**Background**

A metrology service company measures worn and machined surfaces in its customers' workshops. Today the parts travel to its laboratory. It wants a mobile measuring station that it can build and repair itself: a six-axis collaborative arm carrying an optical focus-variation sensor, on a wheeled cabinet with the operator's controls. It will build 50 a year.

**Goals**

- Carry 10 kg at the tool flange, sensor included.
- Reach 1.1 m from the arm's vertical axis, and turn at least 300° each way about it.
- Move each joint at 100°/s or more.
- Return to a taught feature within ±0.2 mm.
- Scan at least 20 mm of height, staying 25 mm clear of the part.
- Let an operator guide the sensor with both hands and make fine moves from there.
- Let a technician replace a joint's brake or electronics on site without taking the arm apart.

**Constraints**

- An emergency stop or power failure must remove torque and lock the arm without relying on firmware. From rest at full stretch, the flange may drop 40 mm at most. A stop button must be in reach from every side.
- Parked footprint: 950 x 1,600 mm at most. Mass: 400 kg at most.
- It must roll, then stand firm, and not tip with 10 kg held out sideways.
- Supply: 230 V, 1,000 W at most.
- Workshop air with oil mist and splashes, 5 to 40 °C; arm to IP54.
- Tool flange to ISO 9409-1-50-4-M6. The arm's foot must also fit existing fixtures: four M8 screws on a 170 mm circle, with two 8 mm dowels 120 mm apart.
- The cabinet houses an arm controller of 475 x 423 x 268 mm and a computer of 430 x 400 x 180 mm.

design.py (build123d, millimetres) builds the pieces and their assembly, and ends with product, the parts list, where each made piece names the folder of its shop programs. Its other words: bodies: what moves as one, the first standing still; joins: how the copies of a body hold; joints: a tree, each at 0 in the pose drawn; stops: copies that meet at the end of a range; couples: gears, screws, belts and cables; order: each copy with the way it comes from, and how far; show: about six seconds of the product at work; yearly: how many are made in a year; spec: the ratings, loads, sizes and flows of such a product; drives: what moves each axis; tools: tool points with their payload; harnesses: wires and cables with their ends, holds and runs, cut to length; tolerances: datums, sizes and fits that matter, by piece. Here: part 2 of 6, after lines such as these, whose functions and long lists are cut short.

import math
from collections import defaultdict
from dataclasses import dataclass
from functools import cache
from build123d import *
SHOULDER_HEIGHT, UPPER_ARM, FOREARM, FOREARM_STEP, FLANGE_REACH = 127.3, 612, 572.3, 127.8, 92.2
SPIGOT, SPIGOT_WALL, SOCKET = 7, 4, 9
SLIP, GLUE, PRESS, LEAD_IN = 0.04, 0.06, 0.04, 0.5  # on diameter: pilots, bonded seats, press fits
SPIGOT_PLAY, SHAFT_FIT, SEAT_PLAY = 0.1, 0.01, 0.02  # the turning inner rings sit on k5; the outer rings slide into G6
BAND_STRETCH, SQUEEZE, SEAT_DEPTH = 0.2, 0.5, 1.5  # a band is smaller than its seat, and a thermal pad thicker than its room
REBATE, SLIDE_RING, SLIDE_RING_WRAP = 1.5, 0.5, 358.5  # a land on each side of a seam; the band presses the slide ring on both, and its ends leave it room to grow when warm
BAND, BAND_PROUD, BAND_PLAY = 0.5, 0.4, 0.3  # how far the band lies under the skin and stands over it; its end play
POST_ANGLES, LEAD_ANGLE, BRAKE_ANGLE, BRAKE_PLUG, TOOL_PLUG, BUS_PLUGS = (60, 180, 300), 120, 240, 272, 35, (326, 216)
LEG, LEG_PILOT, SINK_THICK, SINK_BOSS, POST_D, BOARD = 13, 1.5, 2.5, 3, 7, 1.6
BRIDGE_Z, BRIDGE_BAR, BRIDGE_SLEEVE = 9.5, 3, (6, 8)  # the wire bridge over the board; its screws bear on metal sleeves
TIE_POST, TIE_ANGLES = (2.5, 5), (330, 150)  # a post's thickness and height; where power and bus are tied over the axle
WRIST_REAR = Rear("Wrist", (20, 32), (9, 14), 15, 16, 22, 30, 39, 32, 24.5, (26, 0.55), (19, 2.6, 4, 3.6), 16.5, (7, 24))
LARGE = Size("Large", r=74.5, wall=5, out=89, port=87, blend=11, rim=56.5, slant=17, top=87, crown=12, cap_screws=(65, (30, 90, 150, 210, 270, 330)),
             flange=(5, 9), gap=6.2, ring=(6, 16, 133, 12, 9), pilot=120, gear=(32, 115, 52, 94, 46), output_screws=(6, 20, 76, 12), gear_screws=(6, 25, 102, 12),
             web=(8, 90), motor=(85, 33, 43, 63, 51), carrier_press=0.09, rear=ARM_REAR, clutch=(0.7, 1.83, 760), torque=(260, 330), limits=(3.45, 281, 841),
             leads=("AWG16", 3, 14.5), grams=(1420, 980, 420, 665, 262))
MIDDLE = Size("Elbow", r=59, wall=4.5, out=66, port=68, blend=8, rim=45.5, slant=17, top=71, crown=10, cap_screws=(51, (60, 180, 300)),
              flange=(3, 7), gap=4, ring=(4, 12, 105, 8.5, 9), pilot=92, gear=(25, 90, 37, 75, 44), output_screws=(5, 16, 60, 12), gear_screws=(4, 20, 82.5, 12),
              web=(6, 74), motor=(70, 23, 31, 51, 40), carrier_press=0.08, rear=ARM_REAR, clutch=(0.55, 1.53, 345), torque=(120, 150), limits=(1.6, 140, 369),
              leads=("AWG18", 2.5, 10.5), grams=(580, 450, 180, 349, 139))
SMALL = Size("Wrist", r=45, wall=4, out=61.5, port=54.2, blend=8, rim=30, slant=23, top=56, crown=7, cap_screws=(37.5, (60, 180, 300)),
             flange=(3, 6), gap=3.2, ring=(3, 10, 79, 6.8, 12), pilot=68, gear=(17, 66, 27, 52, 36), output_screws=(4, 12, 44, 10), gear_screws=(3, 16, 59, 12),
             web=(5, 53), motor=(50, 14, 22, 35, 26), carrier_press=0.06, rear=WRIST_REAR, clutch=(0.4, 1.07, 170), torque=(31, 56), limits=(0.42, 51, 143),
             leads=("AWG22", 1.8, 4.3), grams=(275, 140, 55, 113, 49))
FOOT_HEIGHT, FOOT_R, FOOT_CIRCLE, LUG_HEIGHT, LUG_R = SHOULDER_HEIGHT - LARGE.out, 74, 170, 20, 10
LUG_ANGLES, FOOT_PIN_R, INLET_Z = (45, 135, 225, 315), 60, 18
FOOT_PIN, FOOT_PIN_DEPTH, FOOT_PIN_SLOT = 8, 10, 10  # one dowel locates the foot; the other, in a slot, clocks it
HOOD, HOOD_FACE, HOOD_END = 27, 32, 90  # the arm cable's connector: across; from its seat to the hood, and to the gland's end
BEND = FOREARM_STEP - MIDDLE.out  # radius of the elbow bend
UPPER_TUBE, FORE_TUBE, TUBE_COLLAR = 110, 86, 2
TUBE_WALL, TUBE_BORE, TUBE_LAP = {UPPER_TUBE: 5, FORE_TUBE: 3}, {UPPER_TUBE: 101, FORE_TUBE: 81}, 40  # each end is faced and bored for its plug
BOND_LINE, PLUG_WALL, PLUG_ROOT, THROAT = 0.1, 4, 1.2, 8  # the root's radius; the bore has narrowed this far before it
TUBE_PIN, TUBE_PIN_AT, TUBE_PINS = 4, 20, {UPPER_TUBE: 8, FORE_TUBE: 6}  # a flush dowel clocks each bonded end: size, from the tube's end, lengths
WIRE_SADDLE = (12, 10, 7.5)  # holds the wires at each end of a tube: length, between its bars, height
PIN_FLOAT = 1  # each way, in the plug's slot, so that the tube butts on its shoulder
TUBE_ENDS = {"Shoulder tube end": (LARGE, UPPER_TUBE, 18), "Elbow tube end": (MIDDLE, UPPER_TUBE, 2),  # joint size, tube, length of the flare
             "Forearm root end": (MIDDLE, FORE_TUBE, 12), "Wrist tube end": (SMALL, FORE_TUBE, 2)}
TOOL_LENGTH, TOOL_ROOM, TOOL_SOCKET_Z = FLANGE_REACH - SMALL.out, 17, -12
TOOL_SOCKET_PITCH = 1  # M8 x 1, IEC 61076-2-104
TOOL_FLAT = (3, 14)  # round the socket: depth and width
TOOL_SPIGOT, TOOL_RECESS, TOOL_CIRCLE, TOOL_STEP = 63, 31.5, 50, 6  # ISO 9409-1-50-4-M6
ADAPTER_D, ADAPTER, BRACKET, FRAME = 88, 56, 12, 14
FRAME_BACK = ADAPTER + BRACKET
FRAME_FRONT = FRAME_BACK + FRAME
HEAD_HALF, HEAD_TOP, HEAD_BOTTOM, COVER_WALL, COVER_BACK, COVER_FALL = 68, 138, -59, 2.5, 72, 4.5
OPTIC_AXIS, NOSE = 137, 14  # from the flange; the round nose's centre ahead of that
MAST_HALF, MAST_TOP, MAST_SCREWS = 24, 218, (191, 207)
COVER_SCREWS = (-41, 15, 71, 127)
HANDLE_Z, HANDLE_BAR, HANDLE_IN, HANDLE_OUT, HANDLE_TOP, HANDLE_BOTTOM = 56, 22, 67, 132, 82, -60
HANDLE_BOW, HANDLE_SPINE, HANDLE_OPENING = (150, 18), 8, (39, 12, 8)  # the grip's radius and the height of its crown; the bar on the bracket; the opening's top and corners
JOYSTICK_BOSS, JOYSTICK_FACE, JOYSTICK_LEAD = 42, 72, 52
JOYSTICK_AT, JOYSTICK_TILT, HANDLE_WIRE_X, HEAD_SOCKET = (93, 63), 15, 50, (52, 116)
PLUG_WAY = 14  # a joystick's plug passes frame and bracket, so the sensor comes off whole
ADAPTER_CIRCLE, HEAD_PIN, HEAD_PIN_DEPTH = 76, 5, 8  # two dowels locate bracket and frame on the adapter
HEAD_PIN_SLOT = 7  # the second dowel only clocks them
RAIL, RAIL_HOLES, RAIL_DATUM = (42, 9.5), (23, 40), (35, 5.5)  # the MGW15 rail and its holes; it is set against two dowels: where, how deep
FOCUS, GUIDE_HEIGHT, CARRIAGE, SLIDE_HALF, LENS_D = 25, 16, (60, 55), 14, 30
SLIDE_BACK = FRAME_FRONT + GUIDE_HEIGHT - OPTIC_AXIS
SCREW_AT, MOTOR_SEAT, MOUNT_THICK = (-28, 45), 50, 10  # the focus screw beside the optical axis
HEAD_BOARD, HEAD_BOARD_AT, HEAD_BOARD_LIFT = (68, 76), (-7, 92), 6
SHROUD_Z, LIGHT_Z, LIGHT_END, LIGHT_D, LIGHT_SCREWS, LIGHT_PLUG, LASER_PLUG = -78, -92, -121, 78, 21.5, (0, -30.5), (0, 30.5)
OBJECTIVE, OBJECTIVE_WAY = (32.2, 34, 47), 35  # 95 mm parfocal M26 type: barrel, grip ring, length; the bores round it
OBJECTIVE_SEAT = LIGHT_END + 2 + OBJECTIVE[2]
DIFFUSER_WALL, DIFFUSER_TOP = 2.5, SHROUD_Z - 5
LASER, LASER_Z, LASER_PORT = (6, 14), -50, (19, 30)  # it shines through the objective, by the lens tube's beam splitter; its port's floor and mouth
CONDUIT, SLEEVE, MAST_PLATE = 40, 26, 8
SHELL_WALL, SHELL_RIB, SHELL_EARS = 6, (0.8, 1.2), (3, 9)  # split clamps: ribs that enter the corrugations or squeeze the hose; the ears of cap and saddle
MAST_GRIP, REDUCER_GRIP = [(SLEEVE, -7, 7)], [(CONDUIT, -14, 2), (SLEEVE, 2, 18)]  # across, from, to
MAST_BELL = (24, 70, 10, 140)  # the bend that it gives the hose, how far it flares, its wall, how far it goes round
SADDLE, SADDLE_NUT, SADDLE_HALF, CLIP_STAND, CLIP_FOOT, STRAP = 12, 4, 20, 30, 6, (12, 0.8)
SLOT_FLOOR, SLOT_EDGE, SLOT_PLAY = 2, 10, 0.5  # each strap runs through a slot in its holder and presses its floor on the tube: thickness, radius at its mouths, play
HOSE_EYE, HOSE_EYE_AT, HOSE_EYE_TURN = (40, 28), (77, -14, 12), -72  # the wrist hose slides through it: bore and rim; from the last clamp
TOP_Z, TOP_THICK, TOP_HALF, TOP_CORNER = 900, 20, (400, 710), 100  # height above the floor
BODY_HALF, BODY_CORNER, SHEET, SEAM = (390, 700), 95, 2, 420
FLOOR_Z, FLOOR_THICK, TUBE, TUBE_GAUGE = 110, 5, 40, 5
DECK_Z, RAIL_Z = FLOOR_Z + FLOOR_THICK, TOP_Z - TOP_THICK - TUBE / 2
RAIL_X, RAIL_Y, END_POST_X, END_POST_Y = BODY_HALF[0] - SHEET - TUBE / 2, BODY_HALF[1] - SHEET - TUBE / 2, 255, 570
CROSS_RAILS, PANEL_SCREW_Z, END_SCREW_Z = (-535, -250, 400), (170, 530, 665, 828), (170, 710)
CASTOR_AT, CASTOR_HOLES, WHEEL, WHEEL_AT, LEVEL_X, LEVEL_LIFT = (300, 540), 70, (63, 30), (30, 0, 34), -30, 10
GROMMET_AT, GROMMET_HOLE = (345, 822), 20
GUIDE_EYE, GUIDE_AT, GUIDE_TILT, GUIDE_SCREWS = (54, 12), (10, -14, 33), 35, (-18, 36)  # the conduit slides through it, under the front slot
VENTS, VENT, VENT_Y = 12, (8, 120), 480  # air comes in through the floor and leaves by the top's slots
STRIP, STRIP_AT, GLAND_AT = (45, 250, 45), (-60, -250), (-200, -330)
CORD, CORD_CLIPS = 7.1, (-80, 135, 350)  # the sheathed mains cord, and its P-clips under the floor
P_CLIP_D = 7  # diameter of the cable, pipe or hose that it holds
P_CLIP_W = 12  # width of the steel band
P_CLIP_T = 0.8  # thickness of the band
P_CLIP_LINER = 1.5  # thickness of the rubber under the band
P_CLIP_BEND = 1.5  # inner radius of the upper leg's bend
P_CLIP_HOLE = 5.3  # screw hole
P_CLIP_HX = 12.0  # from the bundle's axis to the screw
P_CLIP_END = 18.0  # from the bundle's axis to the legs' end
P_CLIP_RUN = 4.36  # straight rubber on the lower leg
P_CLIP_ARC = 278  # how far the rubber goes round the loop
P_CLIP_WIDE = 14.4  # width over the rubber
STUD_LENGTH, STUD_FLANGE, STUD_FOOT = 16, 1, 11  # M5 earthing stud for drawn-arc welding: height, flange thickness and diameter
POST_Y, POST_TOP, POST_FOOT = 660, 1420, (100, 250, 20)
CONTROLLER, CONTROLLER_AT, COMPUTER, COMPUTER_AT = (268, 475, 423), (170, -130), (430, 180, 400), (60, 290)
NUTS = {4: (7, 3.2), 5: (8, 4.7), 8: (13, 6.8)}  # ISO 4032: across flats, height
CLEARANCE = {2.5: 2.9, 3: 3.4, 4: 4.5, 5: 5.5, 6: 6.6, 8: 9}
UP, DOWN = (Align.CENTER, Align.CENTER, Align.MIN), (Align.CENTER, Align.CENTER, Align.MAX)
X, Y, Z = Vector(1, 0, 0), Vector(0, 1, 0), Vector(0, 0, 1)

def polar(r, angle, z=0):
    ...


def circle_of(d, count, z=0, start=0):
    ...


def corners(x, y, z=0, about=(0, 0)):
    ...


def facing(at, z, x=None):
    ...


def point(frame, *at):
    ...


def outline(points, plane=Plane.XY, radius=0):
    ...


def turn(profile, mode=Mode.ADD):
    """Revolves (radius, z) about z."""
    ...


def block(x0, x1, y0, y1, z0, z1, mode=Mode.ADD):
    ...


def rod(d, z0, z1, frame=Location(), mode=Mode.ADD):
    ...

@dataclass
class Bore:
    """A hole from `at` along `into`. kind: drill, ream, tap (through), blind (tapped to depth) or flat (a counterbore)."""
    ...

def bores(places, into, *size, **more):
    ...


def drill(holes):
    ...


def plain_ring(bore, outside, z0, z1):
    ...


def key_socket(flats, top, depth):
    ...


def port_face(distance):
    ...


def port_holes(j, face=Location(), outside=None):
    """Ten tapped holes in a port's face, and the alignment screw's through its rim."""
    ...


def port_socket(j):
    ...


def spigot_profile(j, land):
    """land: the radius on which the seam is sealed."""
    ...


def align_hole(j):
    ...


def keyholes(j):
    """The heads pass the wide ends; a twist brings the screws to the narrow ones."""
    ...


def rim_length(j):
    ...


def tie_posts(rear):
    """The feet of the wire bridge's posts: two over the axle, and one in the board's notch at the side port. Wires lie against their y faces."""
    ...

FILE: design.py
def make_wire_bridge(rear):
    """The wires are tied to it before they enter the axle and as they come in by the port, so that no twist or pull reaches a plug; z = 0 is the board's top."""
    legs, (thick, high), half = [polar(rear.posts, a) for a in POST_ANGLES], TIE_POST, BRIDGE_BAR / 2
    round_the_plug = [legs[0], *[Vector(rear.plugs + x, y) for x, y in ((-6, 9), (6, 9), (6, -9), (-6, -9))], legs[2]]
    bars = [(Vector(), leg) for leg in legs] + list(zip(round_the_plug, round_the_plug[1:])) + [(X * (rear.plugs + 6), X * (rear.notch + 5.5))]
    with BuildPart() as bridge:
        with BuildSketch(Plane.XY.offset(BRIDGE_Z)):
            Circle(rear.axle[0] / 2 + 4)
            for a, b in bars:
                SlotCenterPoint((a + b) / 2, b, BRIDGE_BAR)
            Circle(rear.axle[0] / 2 - 0.3, mode=Mode.SUBTRACT)
        extrude(amount=BRIDGE_BAR)
        for foot in tie_posts(rear):
            side = [(half, 0), (half, high), (2 * half, high), (2 * half, high + 1.5, 0.6)]  # the head keeps the tie on
            extrude(foot * outline(side + [(-p[0], *p[1:]) for p in reversed(side)], Plane.XZ), thick / 2, both=True)
        with Locations(*legs):
            rod(BRIDGE_SLEEVE[0] + 2.8, 0, BRIDGE_Z + BRIDGE_BAR)
            rod(BRIDGE_SLEEVE[0] + 0.2, 0, BRIDGE_Z + BRIDGE_BAR, mode=Mode.SUBTRACT)
    return bridge.part


def make_thermal_pad(rear):
    with BuildPart() as pad:
        Box(*rear.pad, SINK_BOSS + SQUEEZE, align=UP)
    return pad.part


def make_drive_board(rear):
    with BuildPart() as board:
        with BuildSketch():
            Circle(rear.board)
            with PolarLocations(rear.notch + 7, 3):  # for the bus, the motor's and the brake's leads
                Circle(7, mode=Mode.SUBTRACT)
            if rear is WRIST_REAR:
                with PolarLocations(SMALL.cap_screws[0] + 1, 3, start_angle=60):  # round the cap's bosses
                    Circle(6, mode=Mode.SUBTRACT)
            Circle(rear.journal / 2 + 1, mode=Mode.SUBTRACT)
            with Locations(*[polar(rear.posts, a) for a in POST_ANGLES]):
                Circle(1.6, mode=Mode.SUBTRACT)
        extrude(amount=BOARD)
    return board.part


# ================================================================ foot, links, tool flange
def foot_profile(lugs=0):
    """z = 0 is the top; lugs: the radius of the collar from which they are milled."""
    low = -FOOT_HEIGHT
    outside = [(lugs, low), (lugs, low + LUG_HEIGHT), (FOOT_R, low + LUG_HEIGHT)] if lugs else [(FOOT_R, low)]
    return [(52, low, LEAD_IN), *outside, (FOOT_R, 0, LEAD_IN), (LARGE.pilot / 2, 0, LEAD_IN), (LARGE.pilot / 2, -SOCKET), (52, -SOCKET, LEAD_IN)]


FOOT_PORT = Rot(0, 0, 90)  # the inlet lies under a gap in the screw ring


def foot_holes():
    low = -FOOT_HEIGHT
    return (port_holes(LARGE, FOOT_PORT, FOOT_R) + bores([polar(FOOT_CIRCLE / 2, a, low + LUG_HEIGHT) for a in LUG_ANGLES], -Z, 8.5, LUG_HEIGHT)
            + bores([(FOOT_PIN_R, 0, low)], Z, FOOT_PIN, FOOT_PIN_DEPTH, "ream")
            + bores([(0, -FOOT_R, low + INLET_Z)], Y, 32, 2, "flat") + bores([(0, 2 - FOOT_R, low + INLET_Z)], Y, 20, 22, "tap"))


def foot_slot():
    with BuildSketch(Pos(-FOOT_PIN_R, 0, -FOOT_HEIGHT)) as slot:
        SlotOverall(FOOT_PIN_SLOT, FOOT_PIN + SEAT_PLAY)
    return slot.sketch


def make_foot():
    with BuildPart() as foot:
        turn(foot_profile())
        with BuildSketch(Plane.XY.offset(-FOOT_HEIGHT)) as sole:
            Circle(FOOT_R)
            for angle in LUG_ANGLES:
                bolt = polar(FOOT_CIRCLE / 2, angle)
                tips = [bolt + polar(LUG_R, angle + side * 48) for side in (-1, 1)]
                Polygon(tips[0] + polar(36, angle - 138), *tips, tips[1] + polar(36, angle + 138), align=None)
                with Locations(bolt):
                    Circle(LUG_R)
            fillet([v for v in sole.vertices() if abs(math.hypot(v.X, v.Y) - FOOT_R) < 0.01 and abs(v.Y) > 1], LUG_R)
            Circle(FOOT_PIN_R, mode=Mode.SUBTRACT)
        extrude(amount=LUG_HEIGHT)
        extrude(foot_slot(), FOOT_PIN_DEPTH, mode=Mode.SUBTRACT)
        drill(foot_holes())
    return foot.part


def make_base_socket():
    """A size 3A housing that screws into the foot, with the lever that latches the hood; y is up."""
    half = HOOD / 2
    with BuildPart() as socket:
        rod(20, -12, 0)
        with BuildSketch():
            RegularPolygon(13, 6, major_radius=False)
        extrude(amount=6)
        with BuildSketch(Plane.XY.offset(6)):
            RectangleRounded(HOOD, HOOD, 4)
        extrude(amount=HOOD_FACE - 6)
        extrude(outline([(-4, 12), (half + 5, 10), (half + 5, 22), (5, 26), (5, HOOD_FACE + 9), (-4, HOOD_FACE + 9)], Plane.YZ, 2), half + 1.8, both=True)
        block(-half - 0.2, half + 0.2, -HOOD, HOOD, HOOD_FACE, HOOD_END, Mode.SUBTRACT)
        block(-half, half, half, half + 3, 6, HOOD_FACE, Mode.SUBTRACT)
        block(3 - half, half - 3, 3 - half, half - 3, HOOD_FACE - 10, HOOD_FACE, Mode.SUBTRACT)
    return socket.part


def make_base_plug():
    """The hood, with its insert and its cable gland."""
    insert, gland = HOOD / 2 - 3.1, HOOD_END - 16
    with BuildPart() as plug:
        with BuildSketch(Plane.XY.offset(HOOD_FACE)):
            RectangleRounded(HOOD, HOOD, 4)
        extrude(amount=gland - HOOD_FACE)
        chamfer(plug.edges().group_by(Axis.Z)[-1], 2)
        block(-insert, insert, -insert, insert, HOOD_FACE - 10, HOOD_FACE)
        with BuildSketch(Plane.XY.offset(gland)):
            RegularPolygon(9.5, 6, major_radius=False)
        extrude(amount=9)
        turn([(0, gland), (8.5, gland), (8.5, HOOD_END, 3), (0, HOOD_END)])
    return plug.part


def make_cable_ferrite():
    with BuildPart() as ferrite:
        Box(30, 30, 26)
        fillet(ferrite.edges(), 3)
        Hole(4.5)
    return ferrite.part


def tube_seat(name):
    """From a tube end's mating face to the shoulder that the tube stops on."""
    j, _, flare = TUBE_ENDS[name]
    return j.flange[0] + j.gap + REBATE + TUBE_COLLAR + flare


def plug_bore(tube):
    return TUBE_BORE[tube] / 2 - BOND_LINE - PLUG_WALL


def tube_end_profile(name):
    j, tube, flare = TUBE_ENDS[name]
    neck, plug, low, seat = (j.ring[2] - j.ring[3]) / 2 - 0.5, TUBE_BORE[tube] / 2 - BOND_LINE, j.flange[0], tube_seat(name)
    high, throat, mouth = low + j.gap, plug_bore(tube), j.pilot / 2 - SPIGOT_WALL
    cone = [(throat, seat - THROAT), (mouth, 0)] if throat < mouth else [(throat, seat + THROAT), (mouth, high)]
    return [*spigot_profile(j, j.r - BAND), (neck, low), (neck, high), (j.r - BAND, high), (j.r - BAND, high + REBATE), (j.r, high + REBATE), (j.r, seat - flare),
            (tube / 2, seat), (plug, seat), (plug, seat + TUBE_LAP, 1), (throat, seat + TUBE_LAP, LEAD_IN), *cone]


def pin_side(name):
    return 1 if name == "Wrist tube end" else -1  # both pins of a tube lie on one line


def pin_seat(name):
    side = pin_side(name)
    return facing((side * TUBE_BORE[TUBE_ENDS[name][1]] / 2, 0, tube_seat(name) + TUBE_PIN_AT), X * side, Z)


def pin_slot(name):
    with BuildSketch(pin_seat(name)) as slot:
        SlotCenterToCenter(2 * PIN_FLOAT, TUBE_PIN + SLIP)
    return slot.sketch


def make_tube_end(name):
    j, seat = TUBE_ENDS[name][0], tube_seat(name)
    with BuildPart() as end:
        turn(tube_end_profile(name))
        fillet(end.edges().filter_by(GeomType.CIRCLE).filter_by_position(Axis.Z, seat - 0.1, seat + 0.1).sort_by(SortBy.RADIUS)[0], PLUG_ROOT)
        extrude(keyholes(j), j.flange[0], mode=Mode.SUBTRACT)
        extrude(pin_slot(name), -PLUG_WALL - 1, mode=Mode.SUBTRACT)
        drill(align_hole(j))
    return end.part


def make_wire_saddle(tube):
    """Bonded into a plug's bore, on z = 0; the wires run along x, and each tie passes under one of its two bars."""
    r, (length, apart, height) = plug_bore(tube), WIRE_SADDLE
    with BuildPart() as saddle:
        Box(length, apart + 10, 3, align=UP)
        with Locations((0, apart / 2), (0, -apart / 2)):
            Box(length, 4, height, align=UP)
        block(-2.5, 2.5, -apart, apart, 3, height - 2, Mode.SUBTRACT)
        rod(2 * r, -length, length, facing((0, 0, r), X), Mode.INTERSECT)
    return saddle.part


def wire_saddle_seat(name):
    """On the side toward the next drive board."""
    side, r = -1 if name == "Forearm root end" else 1, plug_bore(TUBE_ENDS[name][1])
    return facing((side * r, 0, tube_seat(name) + TUBE_LAP - 8), X * -side, Z)


UPPER_TUBE_LENGTH = UPPER_ARM - LARGE.port - MIDDLE.port - tube_seat("Shoulder tube end") - tube_seat("Elbow tube end")
FORE_TUBE_LENGTH = FOREARM - BEND - SMALL.port - tube_seat("Forearm root end") - tube_seat("Wrist tube end")


def tube_pin_holes(tube, length):
    """Reamed in one jig; through them the axes at the link's two ends come out parallel."""
    return bores([(-tube / 2, 0, z) for z in (TUBE_PIN_AT, length - TUBE_PIN_AT)], X, TUBE_PIN, TUBE_WALL[tube] + 0.5, "ream")


def arm_tube_profile(outside, length):
    r, bore, drawn, deep = outside / 2, TUBE_BORE[outside] / 2, outside / 2 - TUBE_WALL[outside], TUBE_LAP + 1
    return [(bore, 0, 1), (r, 0), (r, length), (bore, length, 1), (bore, length - deep), (drawn, length - deep - 3), (drawn, deep + 3), (bore, deep)]


def arm_tube(outside, length):
    with BuildPart() as tube:
        turn(arm_tube_profile(outside, length))
        drill(tube_pin_holes(outside, length))
    return tube.part


def make_upper_arm_tube():
    return arm_tube(UPPER_TUBE, UPPER_TUBE_LENGTH)


def make_forearm_tube():
    return arm_tube(FORE_TUBE, FORE_TUBE_LENGTH)


BEND_FACES = (Pos(0, 0, BEND), port_face(BEND))


def quarter_bend(r):
    with BuildPart() as bend:
        with BuildSketch(facing((0, 0, BEND), Z, -X)):
            Circle(r)
        revolve(axis=Axis((BEND, 0, BEND), -Y), revolution_arc=90)
    return bend.part


def elbow_bend_room(beyond=1):
    rim = rim_length(MIDDLE)
    with BuildPart() as room:
        add(quarter_bend(MIDDLE.r - MIDDLE.wall))
        block(-BEND, BEND - rim, -BEND, BEND, -BEND, BEND - rim, Mode.INTERSECT)
        for face in BEND_FACES:
            rod(MIDDLE.pilot - 4, -rim - 1, beyond, face)
    return room.part


def make_elbow_bend():
    with BuildPart() as bend:
        add(quarter_bend(MIDDLE.r))
        add(elbow_bend_room(), mode=Mode.SUBTRACT)
        for face in BEND_FACES:
            add(face * port_socket(MIDDLE), mode=Mode.SUBTRACT)
            drill(port_holes(MIDDLE, face))
    return bend.part


def tool_flange_profile():
    face, spigot = -TOOL_LENGTH, (TOOL_SPIGOT - SLIP) / 2
    return [(0, face + TOOL_STEP), (TOOL_RECESS / 2, face + TOOL_STEP), (TOOL_RECESS / 2, face, LEAD_IN), (spigot, face, LEAD_IN), (spigot, face + TOOL_STEP),
            (SMALL.r, face + TOOL_STEP, 3), (SMALL.r, 0, 0.3), (SMALL.pilot / 2, 0, LEAD_IN), (SMALL.pilot / 2, -TOOL_ROOM), (0, -TOOL_ROOM)]


def tool_flange_holes():
    return (port_holes(SMALL, outside=SMALL.r) + bores(circle_of(TOOL_CIRCLE, 4, -TOOL_LENGTH, 45), Z, 6, 9.5, "blind")
            + bores([(TOOL_CIRCLE / 2, 0, -TOOL_LENGTH)], Z, 6, 7, "ream")
            + bores([(TOOL_FLAT[0] - SMALL.r, 0, TOOL_SOCKET_Z)], X, 8, 10.5, "tap", fine=TOOL_SOCKET_PITCH))


def make_tool_flange():
    with BuildPart() as flange:
        turn(tool_flange_profile())
        with Locations((-SMALL.r, 0, TOOL_SOCKET_Z)):
            Box(2 * TOOL_FLAT[0], SMALL.r, TOOL_FLAT[1], mode=Mode.SUBTRACT)
        drill(tool_flange_holes())
    return flange.part


def make_socket_cap():
    with BuildPart() as cap:
        turn([(0, 8.5), (4, 8.5), (4, 0), (5.5, 0, 0.3), (5.5, 7), (5, 7), (5, 13, 1.5), (0, 13)])
    return cap.part


def make_panel_socket(thread, reach):
    with BuildPart() as socket:
        turn([(0, -reach), (thread / 2, -reach, LEAD_IN), (thread / 2, 0), (thread / 2 + 2, 0), (thread / 2 + 2, 3), (thread / 2, 3), (thread / 2, 11, 1), (0, 11)])
    return socket.part


# ================================================================ conduit clamps: z along the tube, the conduit toward +x
def strap_way(tube, thick):
    """Round the tube, and over the floor of the holder's slot."""
    r, floor = tube / 2, tube / 2 + SLOT_FLOOR
    mouth = math.degrees(math.asin(SADDLE_HALF / floor))
    lands = mouth + math.degrees(math.acos(r / floor))
    with BuildSketch() as loop:
        with BuildLine():
            CenterArc((0, 0), floor, -mouth, 2 * mouth)
            CenterArc((0, 0), r, lands, 360 - 2 * lands)
            for side in (1, -1):
                Line(polar(floor, side * mouth), polar(r, side * lands))
        make_face()
        fillet(loop.vertices().sort_by(Axis.X)[-2:], SLOT_EDGE)
        inside = loop.face()
        offset(amount=thick)
        add(inside, mode=Mode.SUBTRACT)
    return loop.sketch


def make_strap(tube):
    with BuildPart() as strap:
        extrude(strap_way(tube, STRAP[1]), STRAP[0] / 2, both=True)
        rod(9, -11, 11, Rot(0, 0, 55) * facing((tube / 2 + 4.9, 0, 0), Y))  # worm housing
    return strap.part


def saddle_seat(tube, height):
    return port_face(tube / 2 + height)


def make_conduit_holder(tube):
    with BuildPart() as holder:
        block(tube / 2 - 6, tube / 2 + 6, -SADDLE_HALF, SADDLE_HALF, -16, 16)
        fillet(holder.edges().filter_by(Axis.X), 4)
        rod(24, 0, SADDLE, saddle_seat(tube, 0))
        rod(CLEARANCE[5], 0, SADDLE, saddle_seat(tube, 0), Mode.SUBTRACT)
        with BuildSketch(saddle_seat(tube, SADDLE_NUT + NUTS[5][1])):
            RegularPolygon(NUTS[5][0] / 2 + 0.15, 6, major_radius=False)
        extrude(amount=-SADDLE, mode=Mode.SUBTRACT)
        rod(tube, -16, 16, Rot(0, 0, 180), Mode.SUBTRACT)
        extrude(strap_way(tube, STRAP[1] + SLOT_PLAY), (STRAP[0] + SLOT_PLAY) / 2, both=True, mode=Mode.SUBTRACT)
    return holder.part


def eye(size, place):
    bore, rim = size
    with Locations(place):
        Torus((bore + rim) / 2, rim / 2)


HOSE_EYE_SEAT = facing(HOSE_EYE_AT, polar(1, HOSE_EYE_TURN), Z)


def make_hose_guide():
    """The last holder on the forearm; its saddle runs on toward the wrist and carries the eye."""
    seat = saddle_seat(FORE_TUBE, SADDLE)
    with BuildPart() as guide:
        block(FORE_TUBE / 2 - 6, FORE_TUBE / 2 + 6, -SADDLE_HALF, SADDLE_HALF, STRAP[0], HOSE_EYE_AT[0])
        fillet(guide.edges().filter_by(Axis.X).group_by(Axis.Z)[-1], 8)
        eye(HOSE_EYE, seat * HOSE_EYE_SEAT)
        rod(FORE_TUBE, 0, 2 * HOSE_EYE_AT[0], Rot(0, 0, 180), Mode.SUBTRACT)
        rod(2 * SMALL.r + 6, HOSE_EYE_AT[0] + 12, 2 * HOSE_EYE_AT[0], Rot(0, 0, 180), Mode.SUBTRACT)  # clear of the tube's end and its band
        add(make_conduit_holder(FORE_TUBE))
    return guide.part


def conduit_guide_holes():
    return bores([(GUIDE_AT[0] + x, 0, CLIP_FOOT) for x in GUIDE_SCREWS], -Z, CLEARANCE[5], CLIP_FOOT)


def make_conduit_guide():
    """Its foot lies on the front cross rail, at z = 0; y is up."""
    place = facing(GUIDE_AT, polar(1, -GUIDE_TILT), Z)
    with BuildPart() as guide:
        left, right = (h.at.X for h in conduit_guide_holes())
        extrude(outline([(left - 9, GUIDE_AT[1] - 22), (right + 9, GUIDE_AT[1] - 22), (right + 9, 11), (left - 9, 11)], radius=8), CLIP_FOOT)
        eye(GUIDE_EYE, place)
        split(bisect_by=Plane.XY)
        drill(conduit_guide_holes())
    return guide.part


def make_conduit_clip():
    # stands on z = 0, with the conduit along x; its lid is drawn shut and in one piece with it
    bore = facing((0, 0, CLIP_STAND), X)
    with BuildPart() as clip:
        rod(CONDUIT + 12, -12, 12, bore)
        rod(CONDUIT, -12, 12, bore, Mode.SUBTRACT)
        chamfer(clip.edges().filter_by(GeomType.CIRCLE), 1.5)
        for rib in (-9, 6):
            add(bore * plain_ring(CONDUIT + 10, CONDUIT + 17, rib, rib + 3))
        for side in (1, -1):  # the lid's hinge and catch
            block(-5, 5, side * (CONDUIT / 2 + 5), side * (CONDUIT / 2 + 11), CLIP_STAND - 5, CLIP_STAND + 5)
        rod(20, 0, CLIP_FOOT + 2)
        drill(bores([(0, 0, 0)], Z, CLEARANCE[5], CLIP_FOOT) + bores([(0, 0, CLIP_FOOT)], Z, 10, 2 * CLIP_STAND))
    return clip.part


def shell_screws(grip):
    return [Vector(side * (d / 2 + SHELL_WALL + 3), 0, (z0 + z1) / 2) for d, z0, z1 in grip for side in (1, -1)]


def clamp_shell(grip, cap):
    """Half of a split clamp, on the side of +y; the hose lies along z."""
    (rib, rib_width), ear = SHELL_RIB, SHELL_EARS[0 if cap else 1]
    with BuildPart() as shell:
        for d, z0, z1 in grip:
            end = min(z1 + 3, grip[-1][2])
            turn([(0, z0), (d / 2 + SHELL_WALL, z0, 1.5), (d / 2 + SHELL_WALL, end, 1.5), (0, end)])
        for p in shell_screws(grip)[::2]:
            with BuildSketch(Plane.XZ):
                with Locations((0, p.Z)):
                    SlotCenterToCenter(2 * p.X, 8)
            extrude(amount=-ear)
        for d, z0, z1 in grip:
            ribs = [p for z in (z0 + 5, z1 - 4) for p in ((d / 2, z - rib_width), (d / 2 - rib, z - rib_width / 3), (d / 2 - rib, z + rib_width / 3), (d / 2, z + rib_width))]
            turn([(0, z0), (d / 2 + 1, z0), (d / 2, z0 + 1), *ribs, (d / 2, z1 - 1), (d / 2 + 1, z1), (0, z1)], Mode.SUBTRACT)
        split(bisect_by=Plane.XZ, keep=Keep.BOTTOM)
        drill(bores(shell_screws(grip), Y, 3.2 if cap else 2.3, ear))
    return shell.part


CLIP_EYE = facing((0, 0, CLIP_STAND), X, Y)


def make_reducing_clamp():
    """Where the conduit steps down to a hose, at the elbow and the wrist; it stands as a conduit clip does."""
    with BuildPart() as clamp:
        add(CLIP_EYE * Rot(0, 0, 180) * clamp_shell(REDUCER_GRIP, cap=False))
        rod(20, 0, CLIP_FOOT + 3)
        block(3, 9, -6, 6, CLIP_FOOT, CLIP_STAND - SLEEVE / 2 - 2)
        drill(bores([(0, 0, 0)], Z, CLEARANCE[5], CLIP_FOOT) + bores([(0, 0, CLIP_FOOT)], Z, 10, CLIP_STAND))
    return clamp.part


def make_reducing_clamp_cap():
    return clamp_shell(REDUCER_GRIP, cap=True)


# ================================================================ head: z forward from the tool flange, y up
def adapter_profile():
    r, spigot = ADAPTER_D / 2, (TOOL_RECESS - SLIP) / 2
    return [(10, -4, LEAD_IN), (spigot, -4, LEAD_IN), (spigot, 0), (r, 0, 1), (r, ADAPTER, LEAD_IN), (32, ADAPTER, LEAD_IN), (32, 8), (10, 8)]


def head_pin_holes(z, depth):
    return bores(circle_of(ADAPTER_CIRCLE, 2, z), -Z, HEAD_PIN, depth, "ream")


def head_pin_slot(z):
    with BuildSketch(Pos(-ADAPTER_CIRCLE / 2, 0, z)) as slot:
        SlotOverall(HEAD_PIN_SLOT, HEAD_PIN + SEAT_PLAY)
    return slot.sketch


def adapter_holes():
    return (bores(circle_of(TOOL_CIRCLE, 4, 8, 45), -Z, CLEARANCE[6], 8) + bores(circle_of(ADAPTER_CIRCLE, 4, ADAPTER, 45), -Z, 6, 12, "blind")
            + bores([(0, TOOL_CIRCLE / 2, 0)], Z, 6, 8, "ream") + head_pin_holes(ADAPTER, HEAD_PIN_DEPTH))


def make_head_adapter():
    with BuildPart() as adapter:
        turn(adapter_profile())
        drill(adapter_holes())
    return adapter.part


FRAME_SCREWS, HANDLE_SCREWS = corners(30, 52, about=(0, 6)), corners(56, 32, about=(0, 0))


def bracket_outline():
    side = [(HANDLE_IN - 1, HANDLE_BOTTOM + 2), (HANDLE_IN - 1, HANDLE_TOP - 2), (MAST_HALF, HANDLE_TOP - 2), (MAST_HALF, MAST_TOP)]
    return outline(side + [(-x, y) for x, y in reversed(side)], Plane.XY.offset(ADAPTER), 7)


def bracket_holes():
    front = Z * FRAME_BACK
    return (bores(circle_of(ADAPTER_CIRCLE, 4, FRAME_BACK, 45), -Z, 11, 6.5, "flat") + bores(circle_of(ADAPTER_CIRCLE, 4, FRAME_BACK, 45), -Z, CLEARANCE[6], BRACKET)
            + bores([p + front for p in FRAME_SCREWS], -Z, CLEARANCE[5], BRACKET) + bores([p + front for p in HANDLE_SCREWS], -Z, 5, BRACKET, "tap")
            + bores([(0, y, FRAME_BACK) for y in MAST_SCREWS], -Z, 4, BRACKET, "tap")
            + bores([(side * HANDLE_WIRE_X, JOYSTICK_AT[1], FRAME_BACK) for side in (1, -1)], -Z, PLUG_WAY, BRACKET) + head_pin_holes(FRAME_BACK, BRACKET)[:1])


def make_head_bracket():
    with BuildPart() as bracket:
        extrude(bracket_outline(), BRACKET)
        extrude(head_pin_slot(ADAPTER), BRACKET, mode=Mode.SUBTRACT)
        drill(bracket_holes())
    return bracket.part


def joystick_holes():
    return bores([p + Vector(*JOYSTICK_AT) for p in circle_of(30, 4, JOYSTICK_FACE)], -Z, 2.3, 10)


def bowed(inset, inner, low, high, radii):
    """A D whose bow lies `inset` within the grip's; radii: lower inner, lower outer, upper inner and upper outer corner."""
    radius, crown = HANDLE_BOW
    with BuildSketch(Plane.XY.offset(HANDLE_Z)) as shape:
        with Locations((HANDLE_OUT - radius, crown)):
            Circle(radius - inset)
        with Locations((inner, low)):
            Rectangle(HANDLE_OUT, high - low, align=Align.MIN, mode=Mode.INTERSECT)
        for (row, side), r in zip(((0, 0), (0, -1), (-1, 0), (-1, -1)), radii):
            fillet(shape.vertices().group_by(Axis.Y)[row].sort_by(Axis.X)[side], r)
    return shape.sketch

@cache
def make_right_handle():
    """A bowed, round grip round a D-shaped opening; the joystick sits above the opening."""
    half, (top, upper, lower), (stick_x, stick_y) = HANDLE_BAR / 2, HANDLE_OPENING, JOYSTICK_AT
    with BuildPart() as handle:
        extrude(bowed(0, HANDLE_IN - 2 * HANDLE_BAR, HANDLE_BOTTOM, HANDLE_TOP, (20, lower + HANDLE_BAR, 20, 18)), half, both=True)
        extrude(bowed(HANDLE_BAR, HANDLE_IN + HANDLE_SPINE, HANDLE_BOTTOM + HANDLE_BAR, top, (lower, lower, upper, upper)), half, both=True, mode=Mode.SUBTRACT)
        fillet(handle.edges().group_by(Axis.Z)[0] + handle.edges().group_by(Axis.Z)[-1], half - 0.5)
        split(bisect_by=Plane.YZ.offset(HANDLE_IN))
        with BuildPart() as boss:
            rod(JOYSTICK_BOSS, HANDLE_Z - half - 1, JOYSTICK_FACE, Pos(stick_x, stick_y))
            fillet(boss.edges().filter_by(GeomType.CIRCLE), 2.4)
        block(HANDLE_IN - 19, HANDLE_IN + 4, -42, 42, ADAPTER - 8, ADAPTER)  # tab behind the bracket
        drill(bores([p + Z * ADAPTER for p in HANDLE_SCREWS if p.X > 0], -Z, CLEARANCE[5], 8))
        rod(22, JOYSTICK_LEAD - 4.5, JOYSTICK_FACE, Pos(stick_x, stick_y), Mode.SUBTRACT)
        rod(8, HANDLE_IN - 1, stick_x, facing((0, stick_y, JOYSTICK_LEAD), X), Mode.SUBTRACT)  # for the joystick's lead
        drill(joystick_holes())
    return handle.part


def make_left_handle():
    with BuildPart() as handle:
        mirror(make_right_handle(), Plane.YZ)
    return handle.part


def make_joystick():
    with BuildPart() as base:
        turn([(0, -13), (10.5, -13), (10.5, 0), (18.5, 0), (18.5, 2), (11, 2), (9, 6), (7, 6), (3, 1), (0, 1)])
        Sphere(5.05, mode=Mode.SUBTRACT)
        drill(bores(circle_of(30, 4, 2), -Z, 3.2, 2))
    return base.part


def make_joystick_knob():
    with BuildPart() as knob:
        turn([(0, 0), (2.5, 0), (2.5, 8), (5, 11), (10.5, 12), (11.5, 15), (10, 18), (6, 20), (0, 20.5)])
        Sphere(5)
    return knob.part


def make_tapping_screw():
    with BuildPart() as screw:
        turn([(0, -9.5), (1.45, -9.5, 1), (1.45, 0), (2.8, 0), (2.8, 2.4, 1), (0, 2.4)])
        key_socket(2, 2.4, 1.5)
    return screw.part


MAST_WAY = Vector(-1.2, 0.5, -3)
MAST_EYE = facing((8, MAST_TOP + 34, ADAPTER - 38), MAST_WAY, Y.cross(MAST_WAY))


def bell_mouth():
    """The lower lip of a trumpet, over which the hose bends when the wrists draw it down."""
    (radius, flare, wall, wrap), mouth = MAST_BELL, MAST_GRIP[0][2]
    with BuildPart() as bell:
        with BuildSketch(Plane.XZ.rotated((0, 0, 90 - wrap / 2))):
            with BuildLine():
                CenterArc((SLEEVE / 2 + radius + 0.2, mouth - 2), radius - wall / 2, 180, -flare)
            trace(line_width=wall)
        revolve(axis=Axis.Z, revolution_arc=wrap)
    return bell.part


def make_mast_clamp():
    with BuildPart() as clamp:
        for side in (1, -1):  # two struts carry the saddle
            root = Vector(side * -15, MAST_TOP - 9, ADAPTER - 5)
            reach = point(MAST_EYE, polar(SLEEVE / 2 + 4, side * 55 - 90)) - root
            rod(9, 0, reach.length + 2, facing(root, reach))
        rod(SLEEVE + 3, -15, 15, MAST_EYE, Mode.SUBTRACT)
        add([MAST_EYE * Rot(0, 0, 180) * half for half in (clamp_shell(MAST_GRIP, cap=False), bell_mouth())])
        plate = [(p.X, p.Y) for p in corners(MAST_HALF - 3, 17, about=(0, MAST_TOP - 18))]
        extrude(outline(plate, Plane.XY.offset(ADAPTER), 4), -MAST_PLATE)
        drill(bores([(0, y, ADAPTER) for y in MAST_SCREWS], -Z, CLEARANCE[4], MAST_PLATE))
    return clamp.part


def make_mast_clamp_cap():
    return clamp_shell(MAST_GRIP, cap=True)


HEAD_BOARD_POSTS = corners(HEAD_BOARD[0] / 2 - 4, HEAD_BOARD[1] / 2 - 4)
RAIL_SCREWS, SCALE_SCREWS, MOUNT_SCREWS = corners(RAIL_HOLES[0] / 2, RAIL_HOLES[1] / 2), [(-40, -10), (-40, 10)], (SCREW_AT[1] - 8, SCREW_AT[1] + 8)


def rail_datum_holes():
    return bores([(RAIL[0] / 2 + 2, side * RAIL_DATUM[0], FRAME_FRONT) for side in (1, -1)], -Z, 4, RAIL_DATUM[1], "ream")


def frame_holes():
    half = HEAD_HALF - COVER_WALL - 0.2
    return (bores([p + Z * FRAME_FRONT for p in FRAME_SCREWS], -Z, 5, FRAME, "tap") + bores([p + Z * FRAME_FRONT for p in RAIL_SCREWS], -Z, 4, FRAME, "tap") + rail_datum_holes()
            + bores([(*p, FRAME_FRONT) for p in SCALE_SCREWS] + [p + Vector(*HEAD_BOARD_AT, FRAME_FRONT) for p in HEAD_BOARD_POSTS], -Z, 3, 8, "blind")
            + bores([(side * HANDLE_WIRE_X, JOYSTICK_AT[1], FRAME_FRONT) for side in (1, -1)], -Z, PLUG_WAY, FRAME) + head_pin_holes(FRAME_FRONT, FRAME)[:1]
            + bores([(side * HEAD_SOCKET[0], HEAD_SOCKET[1], FRAME_FRONT) for side in (1, -1)], -Z, 12, FRAME, "tap")
            + bores([(x, MOTOR_SEAT - MOUNT_THICK / 2, FRAME_BACK) for x in MOUNT_SCREWS], Z, 8, 5, "flat")
            + bores([(x, MOTOR_SEAT - MOUNT_THICK / 2, FRAME_BACK) for x in MOUNT_SCREWS], Z, CLEARANCE[4], FRAME)
            + [Bore(Vector(side * half, y, COVER_BACK + 5), X * -side, 3, 7, "blind") for side in (1, -1) for y in COVER_SCREWS])


def frame_outline():
    half, top = HEAD_HALF - COVER_WALL - 0.2, HEAD_TOP - COVER_WALL - 0.3
    return outline([(-half, HEAD_BOTTOM + 1), (half, HEAD_BOTTOM + 1), (half, top), (-half, top)], Plane.XY.offset(FRAME_BACK), 3)


def make_head_frame():
    with BuildPart() as frame:
        extrude(frame_outline(), FRAME)
        extrude(head_pin_slot(FRAME_BACK), FRAME, mode=Mode.SUBTRACT)
        drill(frame_holes())
    return frame.part


def make_head_board():
    with BuildPart() as board:
        with BuildSketch():
            RectangleRounded(*HEAD_BOARD, 2)
            with Locations(*HEAD_BOARD_POSTS):
                Circle(1.6, mode=Mode.SUBTRACT)
        extrude(amount=BOARD)
    return board.part


def make_standoff():
    with BuildPart() as standoff:
        with BuildSketch():
            RegularPolygon(2.75, 6, major_radius=False)
        extrude(amount=HEAD_BOARD_LIFT)
        rod(3, -6, 0)
        rod(3, 1, HEAD_BOARD_LIFT, mode=Mode.SUBTRACT)
    return standoff.part


# ================================================================ optics: z up along the optical axis, x forward
def nosed(back, half, z):
    """The head's plan: straight sides and a round nose."""
    with BuildSketch(Plane.XY.offset(z)) as plan:
        with BuildLine():
            Polyline((NOSE, half), (back, half), (back, -half), (NOSE, -half))
            ThreePointArc((NOSE, -half), (NOSE + half, 0), (NOSE, half))
        make_face()
    return plan.sketch


def cover_shape(back, wall=0):
    """Its top falls from the frame toward the nose."""
    with BuildPart() as shape:
        extrude(nosed(back, HEAD_HALF - wall, HEAD_BOTTOM), HEAD_TOP - HEAD_BOTTOM + 2, dir=Z)
        split(bisect_by=Plane(Pos(FRAME_FRONT - OPTIC_AXIS, 0, HEAD_TOP - wall) * Rot(0, COVER_FALL, 0)), keep=Keep.BOTTOM)
    return shape.part


def make_head_cover():
    back = COVER_BACK - OPTIC_AXIS
    with BuildPart() as cover:
        add(cover_shape(back))
        fillet([e for e in cover.faces().sort_by(Axis.Z)[-1].edges() if e.center().X > back + 1], 4)
        add(cover_shape(back - 1, COVER_WALL), mode=Mode.SUBTRACT)
        with BuildSketch(Plane.XZ):  # the hem rises toward the nose
            with BuildLine():
                hem = Spline((0, HEAD_BOTTOM - 0.2), (NOSE + HEAD_HALF + 1, HEAD_BOTTOM + 13), tangents=((1, 0.02), (1, 0.2)))
                Polyline(hem @ 1, (NOSE + HEAD_HALF + 1, HEAD_BOTTOM - 1), (0, HEAD_BOTTOM - 1), hem @ 0)
            make_face()
        extrude(amount=HEAD_HALF + 1, both=True, mode=Mode.SUBTRACT)
        for side in (1, -1):
            for z in COVER_SCREWS:
                at = facing((back + 5, side * HEAD_HALF, z), Y * side)
                rod(8, -COVER_WALL - 0.2, -1, at)
                rod(CLEARANCE[3], -COVER_WALL - 1, 0, at, Mode.SUBTRACT)
    return cover.part


def carriage_threads():
    return bores([(SLIDE_BACK, p.X, p.Y) for p in corners(22.5, 10)], -X, 4, 5)


def make_focus_rail():
    back, reach = SLIDE_BACK - GUIDE_HEIGHT, (CARRIAGE[1] + FOCUS) / 2
    with BuildPart() as rail:
        block(back, back + RAIL[1], -RAIL[0] / 2, RAIL[0] / 2, -reach - 5, reach + 5)
        for end in (1, -1):
            block(back + 3, back + 13, -RAIL[0] / 2, RAIL[0] / 2, end * reach, end * (reach + 5))  # end stops
        places = [(back + RAIL[1], p.X, p.Y) for p in RAIL_SCREWS]
        drill(bores(places, -X, 8, 4.5) + bores(places, -X, CLEARANCE[4], RAIL[1]))
    return rail.part


def make_focus_carriage():
    back = SLIDE_BACK - GUIDE_HEIGHT
    with BuildPart() as carriage:
        block(back + 3.4, SLIDE_BACK, -CARRIAGE[0] / 2, CARRIAGE[0] / 2, -CARRIAGE[1] / 2, CARRIAGE[1] / 2)
        block(back, back + 9.55, -21.03, 21.03, -CARRIAGE[1], CARRIAGE[1], Mode.SUBTRACT)
        drill(carriage_threads())
    return carriage.part


def slide_outline():
    front = SLIDE_BACK + 8
    return outline([(SLIDE_BACK, -30), (front, -30), (front, -18.5), (24, -18.5), (24, 18.5), (front, 18.5), (front, 30), (-16, 30), (-16, 58), (SLIDE_BACK, 58)],
                   Plane.XY.offset(-SLIDE_HALF), 3.2)


def slide_holes():
    x, y = SCREW_AT
    back = [h.at for h in carriage_threads()]
    return (bores(back, X, CLEARANCE[4], 8) + bores([p + X * 12 for p in back], -X, 7.5, 4, "flat")
            + bores([(x, y, SLIDE_HALF)], -Z, 10.2, 2 * SLIDE_HALF) + bores([(x, y + s, SLIDE_HALF) for s in (8.5, -8.5)], -Z, 3, 7, "blind")
            + bores([(24, 0, z) for z in (8, -8)], -X, 4, 9.5, "tap"))


def make_focus_slide():
    with BuildPart() as slide:
        extrude(slide_outline(), 2 * SLIDE_HALF)
        Hole(LENS_D / 2)
        drill(slide_holes())
    return slide.part


def mount_holes():
    return (bores(corners(11.5, 11.5, MOTOR_SEAT, SCREW_AT), -Z, CLEARANCE[2.5], MOUNT_THICK) + bores([(*SCREW_AT, MOTOR_SEAT)], -Z, 22.2, MOUNT_THICK)
            + bores([(SLIDE_BACK - GUIDE_HEIGHT, y, MOTOR_SEAT - MOUNT_THICK / 2) for y in MOUNT_SCREWS], X, 4, 8.5, "blind"))


def mount_outline():
    back, front, y = SLIDE_BACK - GUIDE_HEIGHT, SCREW_AT[0] + 16, SCREW_AT[1]
    return outline([(back, y - 16), (front, y - 16), (front, y + 16), (back, y + 16)], Plane.XY.offset(MOTOR_SEAT - MOUNT_THICK), 2)


def make_focus_motor_mount():
    with BuildPart() as mount:
        extrude(mount_outline(), MOUNT_THICK)
        drill(mount_holes())
    return mount.part


def focus_motor_threads():
    return bores(corners(11.5, 11.5), Z, 2.5, 4.5)


def make_focus_motor():
    with BuildPart() as motor:
        Box(28, 28, 32, align=UP)
        chamfer(motor.edges().filter_by(Axis.Z), 1.5)
        rod(22, -2, 0)
        rod(5.1, -2, 28, mode=Mode.SUBTRACT)
        drill(focus_motor_threads())
    return motor.part


def make_focus_screw():
    with BuildPart() as screw:
        rod(5, -62, 28)
    return screw.part


def make_focus_nut():
    with BuildPart() as nut:
        turn([(2.55, -12), (5, -12, LEAD_IN), (5, 0), (11.5, 0), (11.5, 3), (2.55, 3)])
        drill(bores([(0, s, 3) for s in (8.5, -8.5)], -Z, CLEARANCE[3], 3))
    return nut.part


def make_glass_scale():
    with BuildPart() as glass:
        block(SLIDE_BACK - 11, SLIDE_BACK - 1, -31.5, -30, -20, 20)
    return glass.part


def make_scale_reader():
    back = SLIDE_BACK - GUIDE_HEIGHT
    with BuildPart() as reader:
        block(back, back + 14, -46, -32.3, -15, 15)
        drill(bores([(back, *p) for p in SCALE_SCREWS], X, CLEARANCE[3], 14))
    return reader.part


def light_holes(z, *size):
    return bores(circle_of(2 * LIGHT_SCREWS, 3, z), Z, *size)


LASER_SEAT = facing((0, LASER_PORT[0], LASER_Z), Y)
LASER_THREAD = bores([(7, sum(LASER_PORT) / 2, LASER_Z)], -X, 2.5, 4.5)


def make_lens_tube():
    face, r, recess = SHROUD_Z + 2, (LENS_D - SLIP) / 2, OBJECTIVE_WAY / 2
    with BuildPart() as tube:
        turn([(0, OBJECTIVE_SEAT + 6), (13, OBJECTIVE_SEAT + 6), (13, OBJECTIVE_SEAT), (recess, OBJECTIVE_SEAT), (recess, face), (25, face), (25, face + 8), (18, face + 8),
              (18, -SLIDE_HALF), (r, -SLIDE_HALF), (r, 45, LEAD_IN), (12.7, 45), (12.7, 49), (0, 49)])
        rod(14, -3, LASER_PORT[1] - LASER_PORT[0], LASER_SEAT)
        rod(LASER[0] + SLIP, 0, LASER[1], LASER_SEAT, Mode.SUBTRACT)
        drill(light_holes(face, 3, 8) + LASER_THREAD)
    return tube.part


def make_camera():
    with BuildPart() as camera:
        block(-16, 16, -16, 16, 45, 80)
        rod(25.4, 45, 51, mode=Mode.SUBTRACT)  # C-mount
    return camera.part


def make_objective():
    seat, barrel, grip, tip = OBJECTIVE_SEAT, OBJECTIVE[0] / 2, OBJECTIVE[1] / 2, OBJECTIVE_SEAT - OBJECTIVE[2]
    with BuildPart() as objective:
        turn([(0, tip + 2), (8, tip + 2), (8, tip), (11, tip), (barrel, tip + 12), (barrel, seat - 12), (grip, seat - 12, 0.5), (grip, seat), (13, seat), (13, seat + 5), (0, seat + 5)])
    return objective.part


def make_slide_shroud():
    back, half, notch = FRAME_FRONT - OPTIC_AXIS + 2, 50, RAIL[0] / 2 + 5.5
    with BuildPart() as shroud:
        extrude(nosed(back, half, SHROUD_Z), 46, dir=Z)
        extrude(nosed(back + 2, half - 2, SHROUD_Z + 2), 46, dir=Z, mode=Mode.SUBTRACT)
        block(back - 1, back + 3, -notch, notch, SHROUD_Z + 18, 0, Mode.SUBTRACT)  # passes the rail and its dowels
        drill(light_holes(SHROUD_Z, CLEARANCE[3], 2) + bores([(0, 0, SHROUD_Z)], Z, OBJECTIVE_WAY, 2) + bores([(*p, SHROUD_Z) for p in (LIGHT_PLUG, LASER_PLUG)], Z, 13, 2))
    return shroud.part


def light_holder_profile():
    bore, pilot = OBJECTIVE_WAY / 2, LIGHT_D / 2 - DIFFUSER_WALL
    return [(bore, LIGHT_Z, LEAD_IN), (pilot, LIGHT_Z, 0.3), (pilot, DIFFUSER_TOP), (52, DIFFUSER_TOP, 1), (52, SHROUD_Z, LEAD_IN), (bore, SHROUD_Z, LEAD_IN)]


def diffuser_fixings(r, *size):
    """Two screws, set flush with thread locker, keep the diffuser on its pilot. Without it, 25 mm of the objective stand free to be gripped"""
    return [Bore(Vector(side * r, 0, (LIGHT_Z + DIFFUSER_TOP) / 2), X * -side, *size) for side in (1, -1)]


DIFFUSER_THREADS = diffuser_fixings(LIGHT_D / 2 - DIFFUSER_WALL, 3, 7, "blind")


def light_holder_holes():
    return light_holes(LIGHT_Z, CLEARANCE[3], SHROUD_Z - LIGHT_Z) + bores([(*p, LIGHT_Z) for p in (LIGHT_PLUG, LASER_PLUG)], Z, 10.5, SHROUD_Z - LIGHT_Z)


def make_light_holder():
    with BuildPart() as holder:
        turn(light_holder_profile())
        drill(light_holder_holes() + DIFFUSER_THREADS)
    return holder.part


def make_light_board():
    # 24 LEDs, switched in four segments and not singly
    with BuildPart() as board:
        add(plain_ring(OBJECTIVE_WAY, LIGHT_D - 6, 0, BOARD))
        drill(light_holes(0, 3.2, BOARD))
    return board.part


def make_light_diffuser():
    r, bore = LIGHT_D / 2, OBJECTIVE_WAY / 2
    inner = r - DIFFUSER_WALL + 0.1
    with BuildPart() as diffuser:
        turn([(bore, LIGHT_END), (r - 8, LIGHT_END, 2), (r - 7, LIGHT_END + 16), (r, LIGHT_Z - 5), (r, DIFFUSER_TOP), (inner, DIFFUSER_TOP, LEAD_IN), (inner, LIGHT_Z - 5),
              (inner - 7, LIGHT_END + 16), (inner - 8, LIGHT_END + 2), (bore, LIGHT_END + 2)])
        drill(diffuser_fixings(r, 3.1, DIFFUSER_WALL + 0.5))
    return diffuser.part


def make_aiming_laser():
    with BuildPart() as laser:
        rod(LASER[0], 0, LASER[1])
    return laser.part


# ================================================================ cabinet, in the product's frame
def octagon(x, y, corner):
    return [(x, -y, corner), (x, y, corner), (-x, y, corner), (-x, -y, corner)]


TUBE_LENGTHS = {"Upright": RAIL_Z - TUBE / 2 - DECK_Z, "Long rail": 2 * END_POST_Y + TUBE, "Cross rail": 2 * RAIL_X - TUBE, "End rail": 2 * END_POST_X + TUBE}
TOP_SCREWS = corners(RAIL_X, 325, TOP_Z) + corners(222, RAIL_Y, TOP_Z)
POST_SCREWS = corners(32, 85, TOP_Z, (0, POST_Y - 115))
FLOOR_OUTLINE = octagon(BODY_HALF[0] - SHEET - 0.5, BODY_HALF[1] - SHEET - 0.5, BODY_CORNER)


def tube_holes(name):
    """Tapped holes in the wall toward +x; the tube lies along z about its middle."""
    middle = DECK_Z + TUBE_LENGTHS["Upright"] / 2
    if name == "Hinge upright":
        return tube_holes("Side upright") + bores([(TUBE / 2, SEAM - h.at.X, h.at.Y - middle) for h in hinge_holes(1)], -X, 4, TUBE_GAUGE, "tap")
    places = {"Side upright": [(y, z - middle) for y in (-11, 11) for z in PANEL_SCREW_Z], "End upright": [(0, z - middle) for z in END_SCREW_Z],
              "Long rail": [(0, 325), (0, -325)], "End rail": [(0, 222), (0, -222)], "Cross rail": [(0, h.at.X) for h in conduit_guide_holes()]}[name]
    holes = bores([(TUBE / 2, y, z) for y, z in places], -X, 5, TUBE_GAUGE, "tap")
    return holes + bores([(-11, TUBE / 2, 0)] if name == "End rail" else [], -Y, 5, TUBE_GAUGE, "tap")


def tube_length(name):
    return TUBE_LENGTHS["Upright" if "upright" in name else name]


def box_tube(length, holes):
    with BuildPart() as tube:
        with BuildSketch():
            RectangleRounded(TUBE, TUBE, TUBE_GAUGE + 1)
            RectangleRounded(TUBE - 2 * TUBE_GAUGE, TUBE - 2 * TUBE_GAUGE, 1, mode=Mode.SUBTRACT)
        extrude(amount=length / 2, both=True)
        drill(holes)
    return tube.part


def make_frame_tube(name):
    return box_tube(tube_length(name), tube_holes(name))


def case_feet(size):
    return corners(size[0] / 2 - 30, size[1] / 2 - 30)


def strip_holes():
    return bores([(0, side * (STRIP[1] / 2 + 8), 0) for side in (1, -1)], Z, CLEARANCE[5], SHEET)


def make_power_strip():
    with BuildPart() as strip:
        Box(*STRIP, align=UP)
        Box(STRIP[0], STRIP[1] + 32, SHEET, align=UP)
        drill(strip_holes())
    return strip.part


CORD_CLIP_PLACES = [facing((x, GLAND_AT[1], FLOOR_Z), -Z, -Y) for x in CORD_CLIPS]


def floor_holes():
    castors = [p for c in corners(*CASTOR_AT) for p in corners(CASTOR_HOLES / 2, CASTOR_HOLES / 2, FLOOR_Z, (c.X, c.Y))]
    cases = [p + Vector(*at, FLOOR_Z) for size, at in ((CONTROLLER, CONTROLLER_AT), (COMPUTER, COMPUTER_AT)) for p in case_feet(size)]
    return (bores(castors, Z, CLEARANCE[8], FLOOR_THICK) + bores(cases, Z, CLEARANCE[6], FLOOR_THICK)
            + bores([h.at + Vector(*STRIP_AT, FLOOR_Z) for h in strip_holes()] + [point(clip, P_CLIP_HX, 0, 0) for clip in CORD_CLIP_PLACES], Z, 5, FLOOR_THICK, "tap")
            + bores([(*GLAND_AT, FLOOR_Z)], Z, 20, FLOOR_THICK, "tap"))


def make_floor_plate():
    with BuildPart() as plate:
        extrude(outline(FLOOR_OUTLINE, Plane.XY.offset(FLOOR_Z)), FLOOR_THICK)
        with BuildSketch(Plane.XY.offset(FLOOR_Z)):
            with GridLocations(2 * VENT[0], 2 * VENT_Y, VENTS, 2):
                SlotOverall(VENT[1], VENT[0], rotation=90)
        extrude(amount=FLOOR_THICK, mode=Mode.SUBTRACT)
        drill(floor_holes())
    return plate.part


def king_pin(play=0):
    low = FLOOR_Z - 20
    return [(0, low - play), (20 + play, low - play), (20 + play, low + 5 + play), (15 + play, low + 5 + play), (15 + play, FLOOR_Z - 6), (0, FLOOR_Z - 6)]


def make_castor():
    with BuildPart() as plate:
        block(-46, 46, -46, 46, FLOOR_Z - 6, FLOOR_Z)
        turn(king_pin())
        drill(bores(corners(CASTOR_HOLES / 2, CASTOR_HOLES / 2, FLOOR_Z), -Z, CLEARANCE[8], 6))
    return plate.part


def make_castor_fork():
    axle, half = facing(WHEEL_AT, Y), WHEEL[1] / 2 + 0.2
    with BuildPart() as fork:
        rod(70, FLOOR_Z - 20, FLOOR_Z - 6)
        extrude(outline([(-48, 24), (42, 24), (52, 60), (32, FLOOR_Z - 20), (-48, FLOOR_Z - 20)], Plane.XZ, 5), 27, both=True)
        turn(king_pin(0.05), Mode.SUBTRACT)
        rod(WHEEL[0] + 4, -half, half, axle, Mode.SUBTRACT)
        rod(10, -half, half, axle)
        rod(20.1, 24, 45, Pos(LEVEL_X, 0), Mode.SUBTRACT)
        rod(24.1, 45, 50 + LEVEL_LIFT, Pos(LEVEL_X, 0), Mode.SUBTRACT)
    return fork.part


def make_castor_wheel():
    with BuildPart() as wheel:
        rod(WHEEL[0], -WHEEL[1] / 2, WHEEL[1] / 2, facing(WHEEL_AT, Y))
        fillet(wheel.edges().filter_by(GeomType.CIRCLE), 3)
        rod(10.1, -WHEEL[1], WHEEL[1], facing(WHEEL_AT, Y), Mode.SUBTRACT)
    return wheel.part


def make_castor_foot():
    """Down, it holds the wheel off the floor; wound up by its self-locking screw, it lets the station roll."""
    with BuildPart() as foot:
        for d, low, high in ((54, 0, 12), (20, 12, 45), (24, 45, 50)):
            rod(d, low, high, Pos(LEVEL_X, 0))
    return foot.part


def make_mains_gland():
    """Tightened: its dome nut has closed the seal on the cord."""
    r = CORD / 2
    with BuildPart() as gland:
        for z, height in ((0, 6), (12, 9)):
            with BuildSketch(Plane.XY.offset(z)):
                RegularPolygon(12.5, 6, major_radius=False)
                Circle(10, mode=Mode.SUBTRACT)
            extrude(amount=height)
        turn([(7, -8, 1), (10, -8, LEAD_IN), (10, 0), (10.6, 0), (10.6, 12), (12, 12), (12, 27, 4), (r, 27), (r, 15), (7, 12)])
    return gland.part


def make_p_clip_band():
    r, b = P_CLIP_D / 2 + P_CLIP_LINER + P_CLIP_T / 2, P_CLIP_BEND + P_CLIP_T / 2  # to the middle of the band: the loop, the upper leg's bend
    zl, zu = r + P_CLIP_T / 2, 1.5 * P_CLIP_T + 0.2
    fall = math.asin((zl - zu - b) / (r + b))
    xb = (r + b) * math.cos(fall)
    deg = math.degrees(fall)
    with BuildPart() as band:
        with BuildLine(Plane.XZ) as path:
            Line((P_CLIP_END, P_CLIP_T / 2), (0, P_CLIP_T / 2))
            CenterArc((0, zl), r, -90, -270 - deg)
            CenterArc((xb, zu + b), b, 180 - deg, 90 + deg)
            Line((xb, zu), (P_CLIP_END, zu))
        with BuildSketch(Plane(origin=(P_CLIP_END, 0, P_CLIP_T / 2), x_dir=(0, 1, 0), z_dir=(-1, 0, 0))):
            Rectangle(P_CLIP_W, P_CLIP_T)
        sweep(path=path.line)
        with Locations((P_CLIP_HX, 0)):
            Cylinder(P_CLIP_HOLE / 2, 10, mode=Mode.SUBTRACT)
        fillet(band.edges().filter_by(Axis.Z).group_by(Axis.X)[-1], 0.4 * P_CLIP_W)  # the legs' rounded ends
    return band.part


def make_p_clip_liner():
    r = P_CLIP_D / 2 + P_CLIP_LINER  # the band's inside
    zl = r + P_CLIP_T
    with BuildPart() as liner:
        with BuildSketch(Plane.YZ) as channel:  # a channel that grips the band's edges
            with Locations((0, (P_CLIP_T + P_CLIP_LINER - 0.8) / 2)):
                Rectangle(P_CLIP_WIDE, P_CLIP_T + P_CLIP_LINER + 0.8)
            with Locations((0, P_CLIP_T / 2)):
                Rectangle(P_CLIP_W + 0.1, P_CLIP_T + 0.1, mode=Mode.SUBTRACT)
            with Locations((0, -0.5)):
                Rectangle(P_CLIP_W - 4, 1.2, mode=Mode.SUBTRACT)
        extrude(amount=P_CLIP_RUN)
        revolve(channel.sketch, axis=Axis((0, 0, zl), (0, 1, 0)), revolution_arc=P_CLIP_ARC)
        split(bisect_by=Plane.XY)  # the screw presses the lips flat on the face below
    return liner.part


def make_earth_stud():
    with BuildPart() as stud:
        turn([(0, 0), (STUD_FOOT / 2, 0), (STUD_FOOT / 2, STUD_FLANGE), (2.5, STUD_FLANGE), (2.5, STUD_LENGTH, 0.6), (0, STUD_LENGTH)])
    return stud.part


def make_grommet():
    """Snaps into the side panel by two barbed fingers."""
    r = GROMMET_HOLE / 2
    with BuildPart() as grommet:
        turn([(r - 1.5, -1.5, 0.6), (r + 2, -1.5, 0.6), (r + 2, 0), (r - 0.1, 0), (r - 0.1, 9, 0.4), (r - 1.5, 9, 0.6)])
        for side in (1, -1):
            extrude(outline([(side * (r - 1), SHEET), (side * (r + 0.5), SHEET), (side * (r - 1), SHEET + 6)], Plane.YZ), 2, both=True)
            for x in (2, -3):
                block(x, x + 1, side * (r - 3), side * (r + 1), 0, 7, Mode.SUBTRACT)
            block(-2, 2, side * (r - 3), side * (r + 1), 0, 0.8, Mode.SUBTRACT)
    return grommet.part


def make_tie_mount():
    with BuildPart() as mount:
        Box(25, 25, 1.5, align=UP)
        Box(12, 8, 6, align=UP)
        block(-3, 3, -4, 4, 1.5, 4.5, Mode.SUBTRACT)
    return mount.part
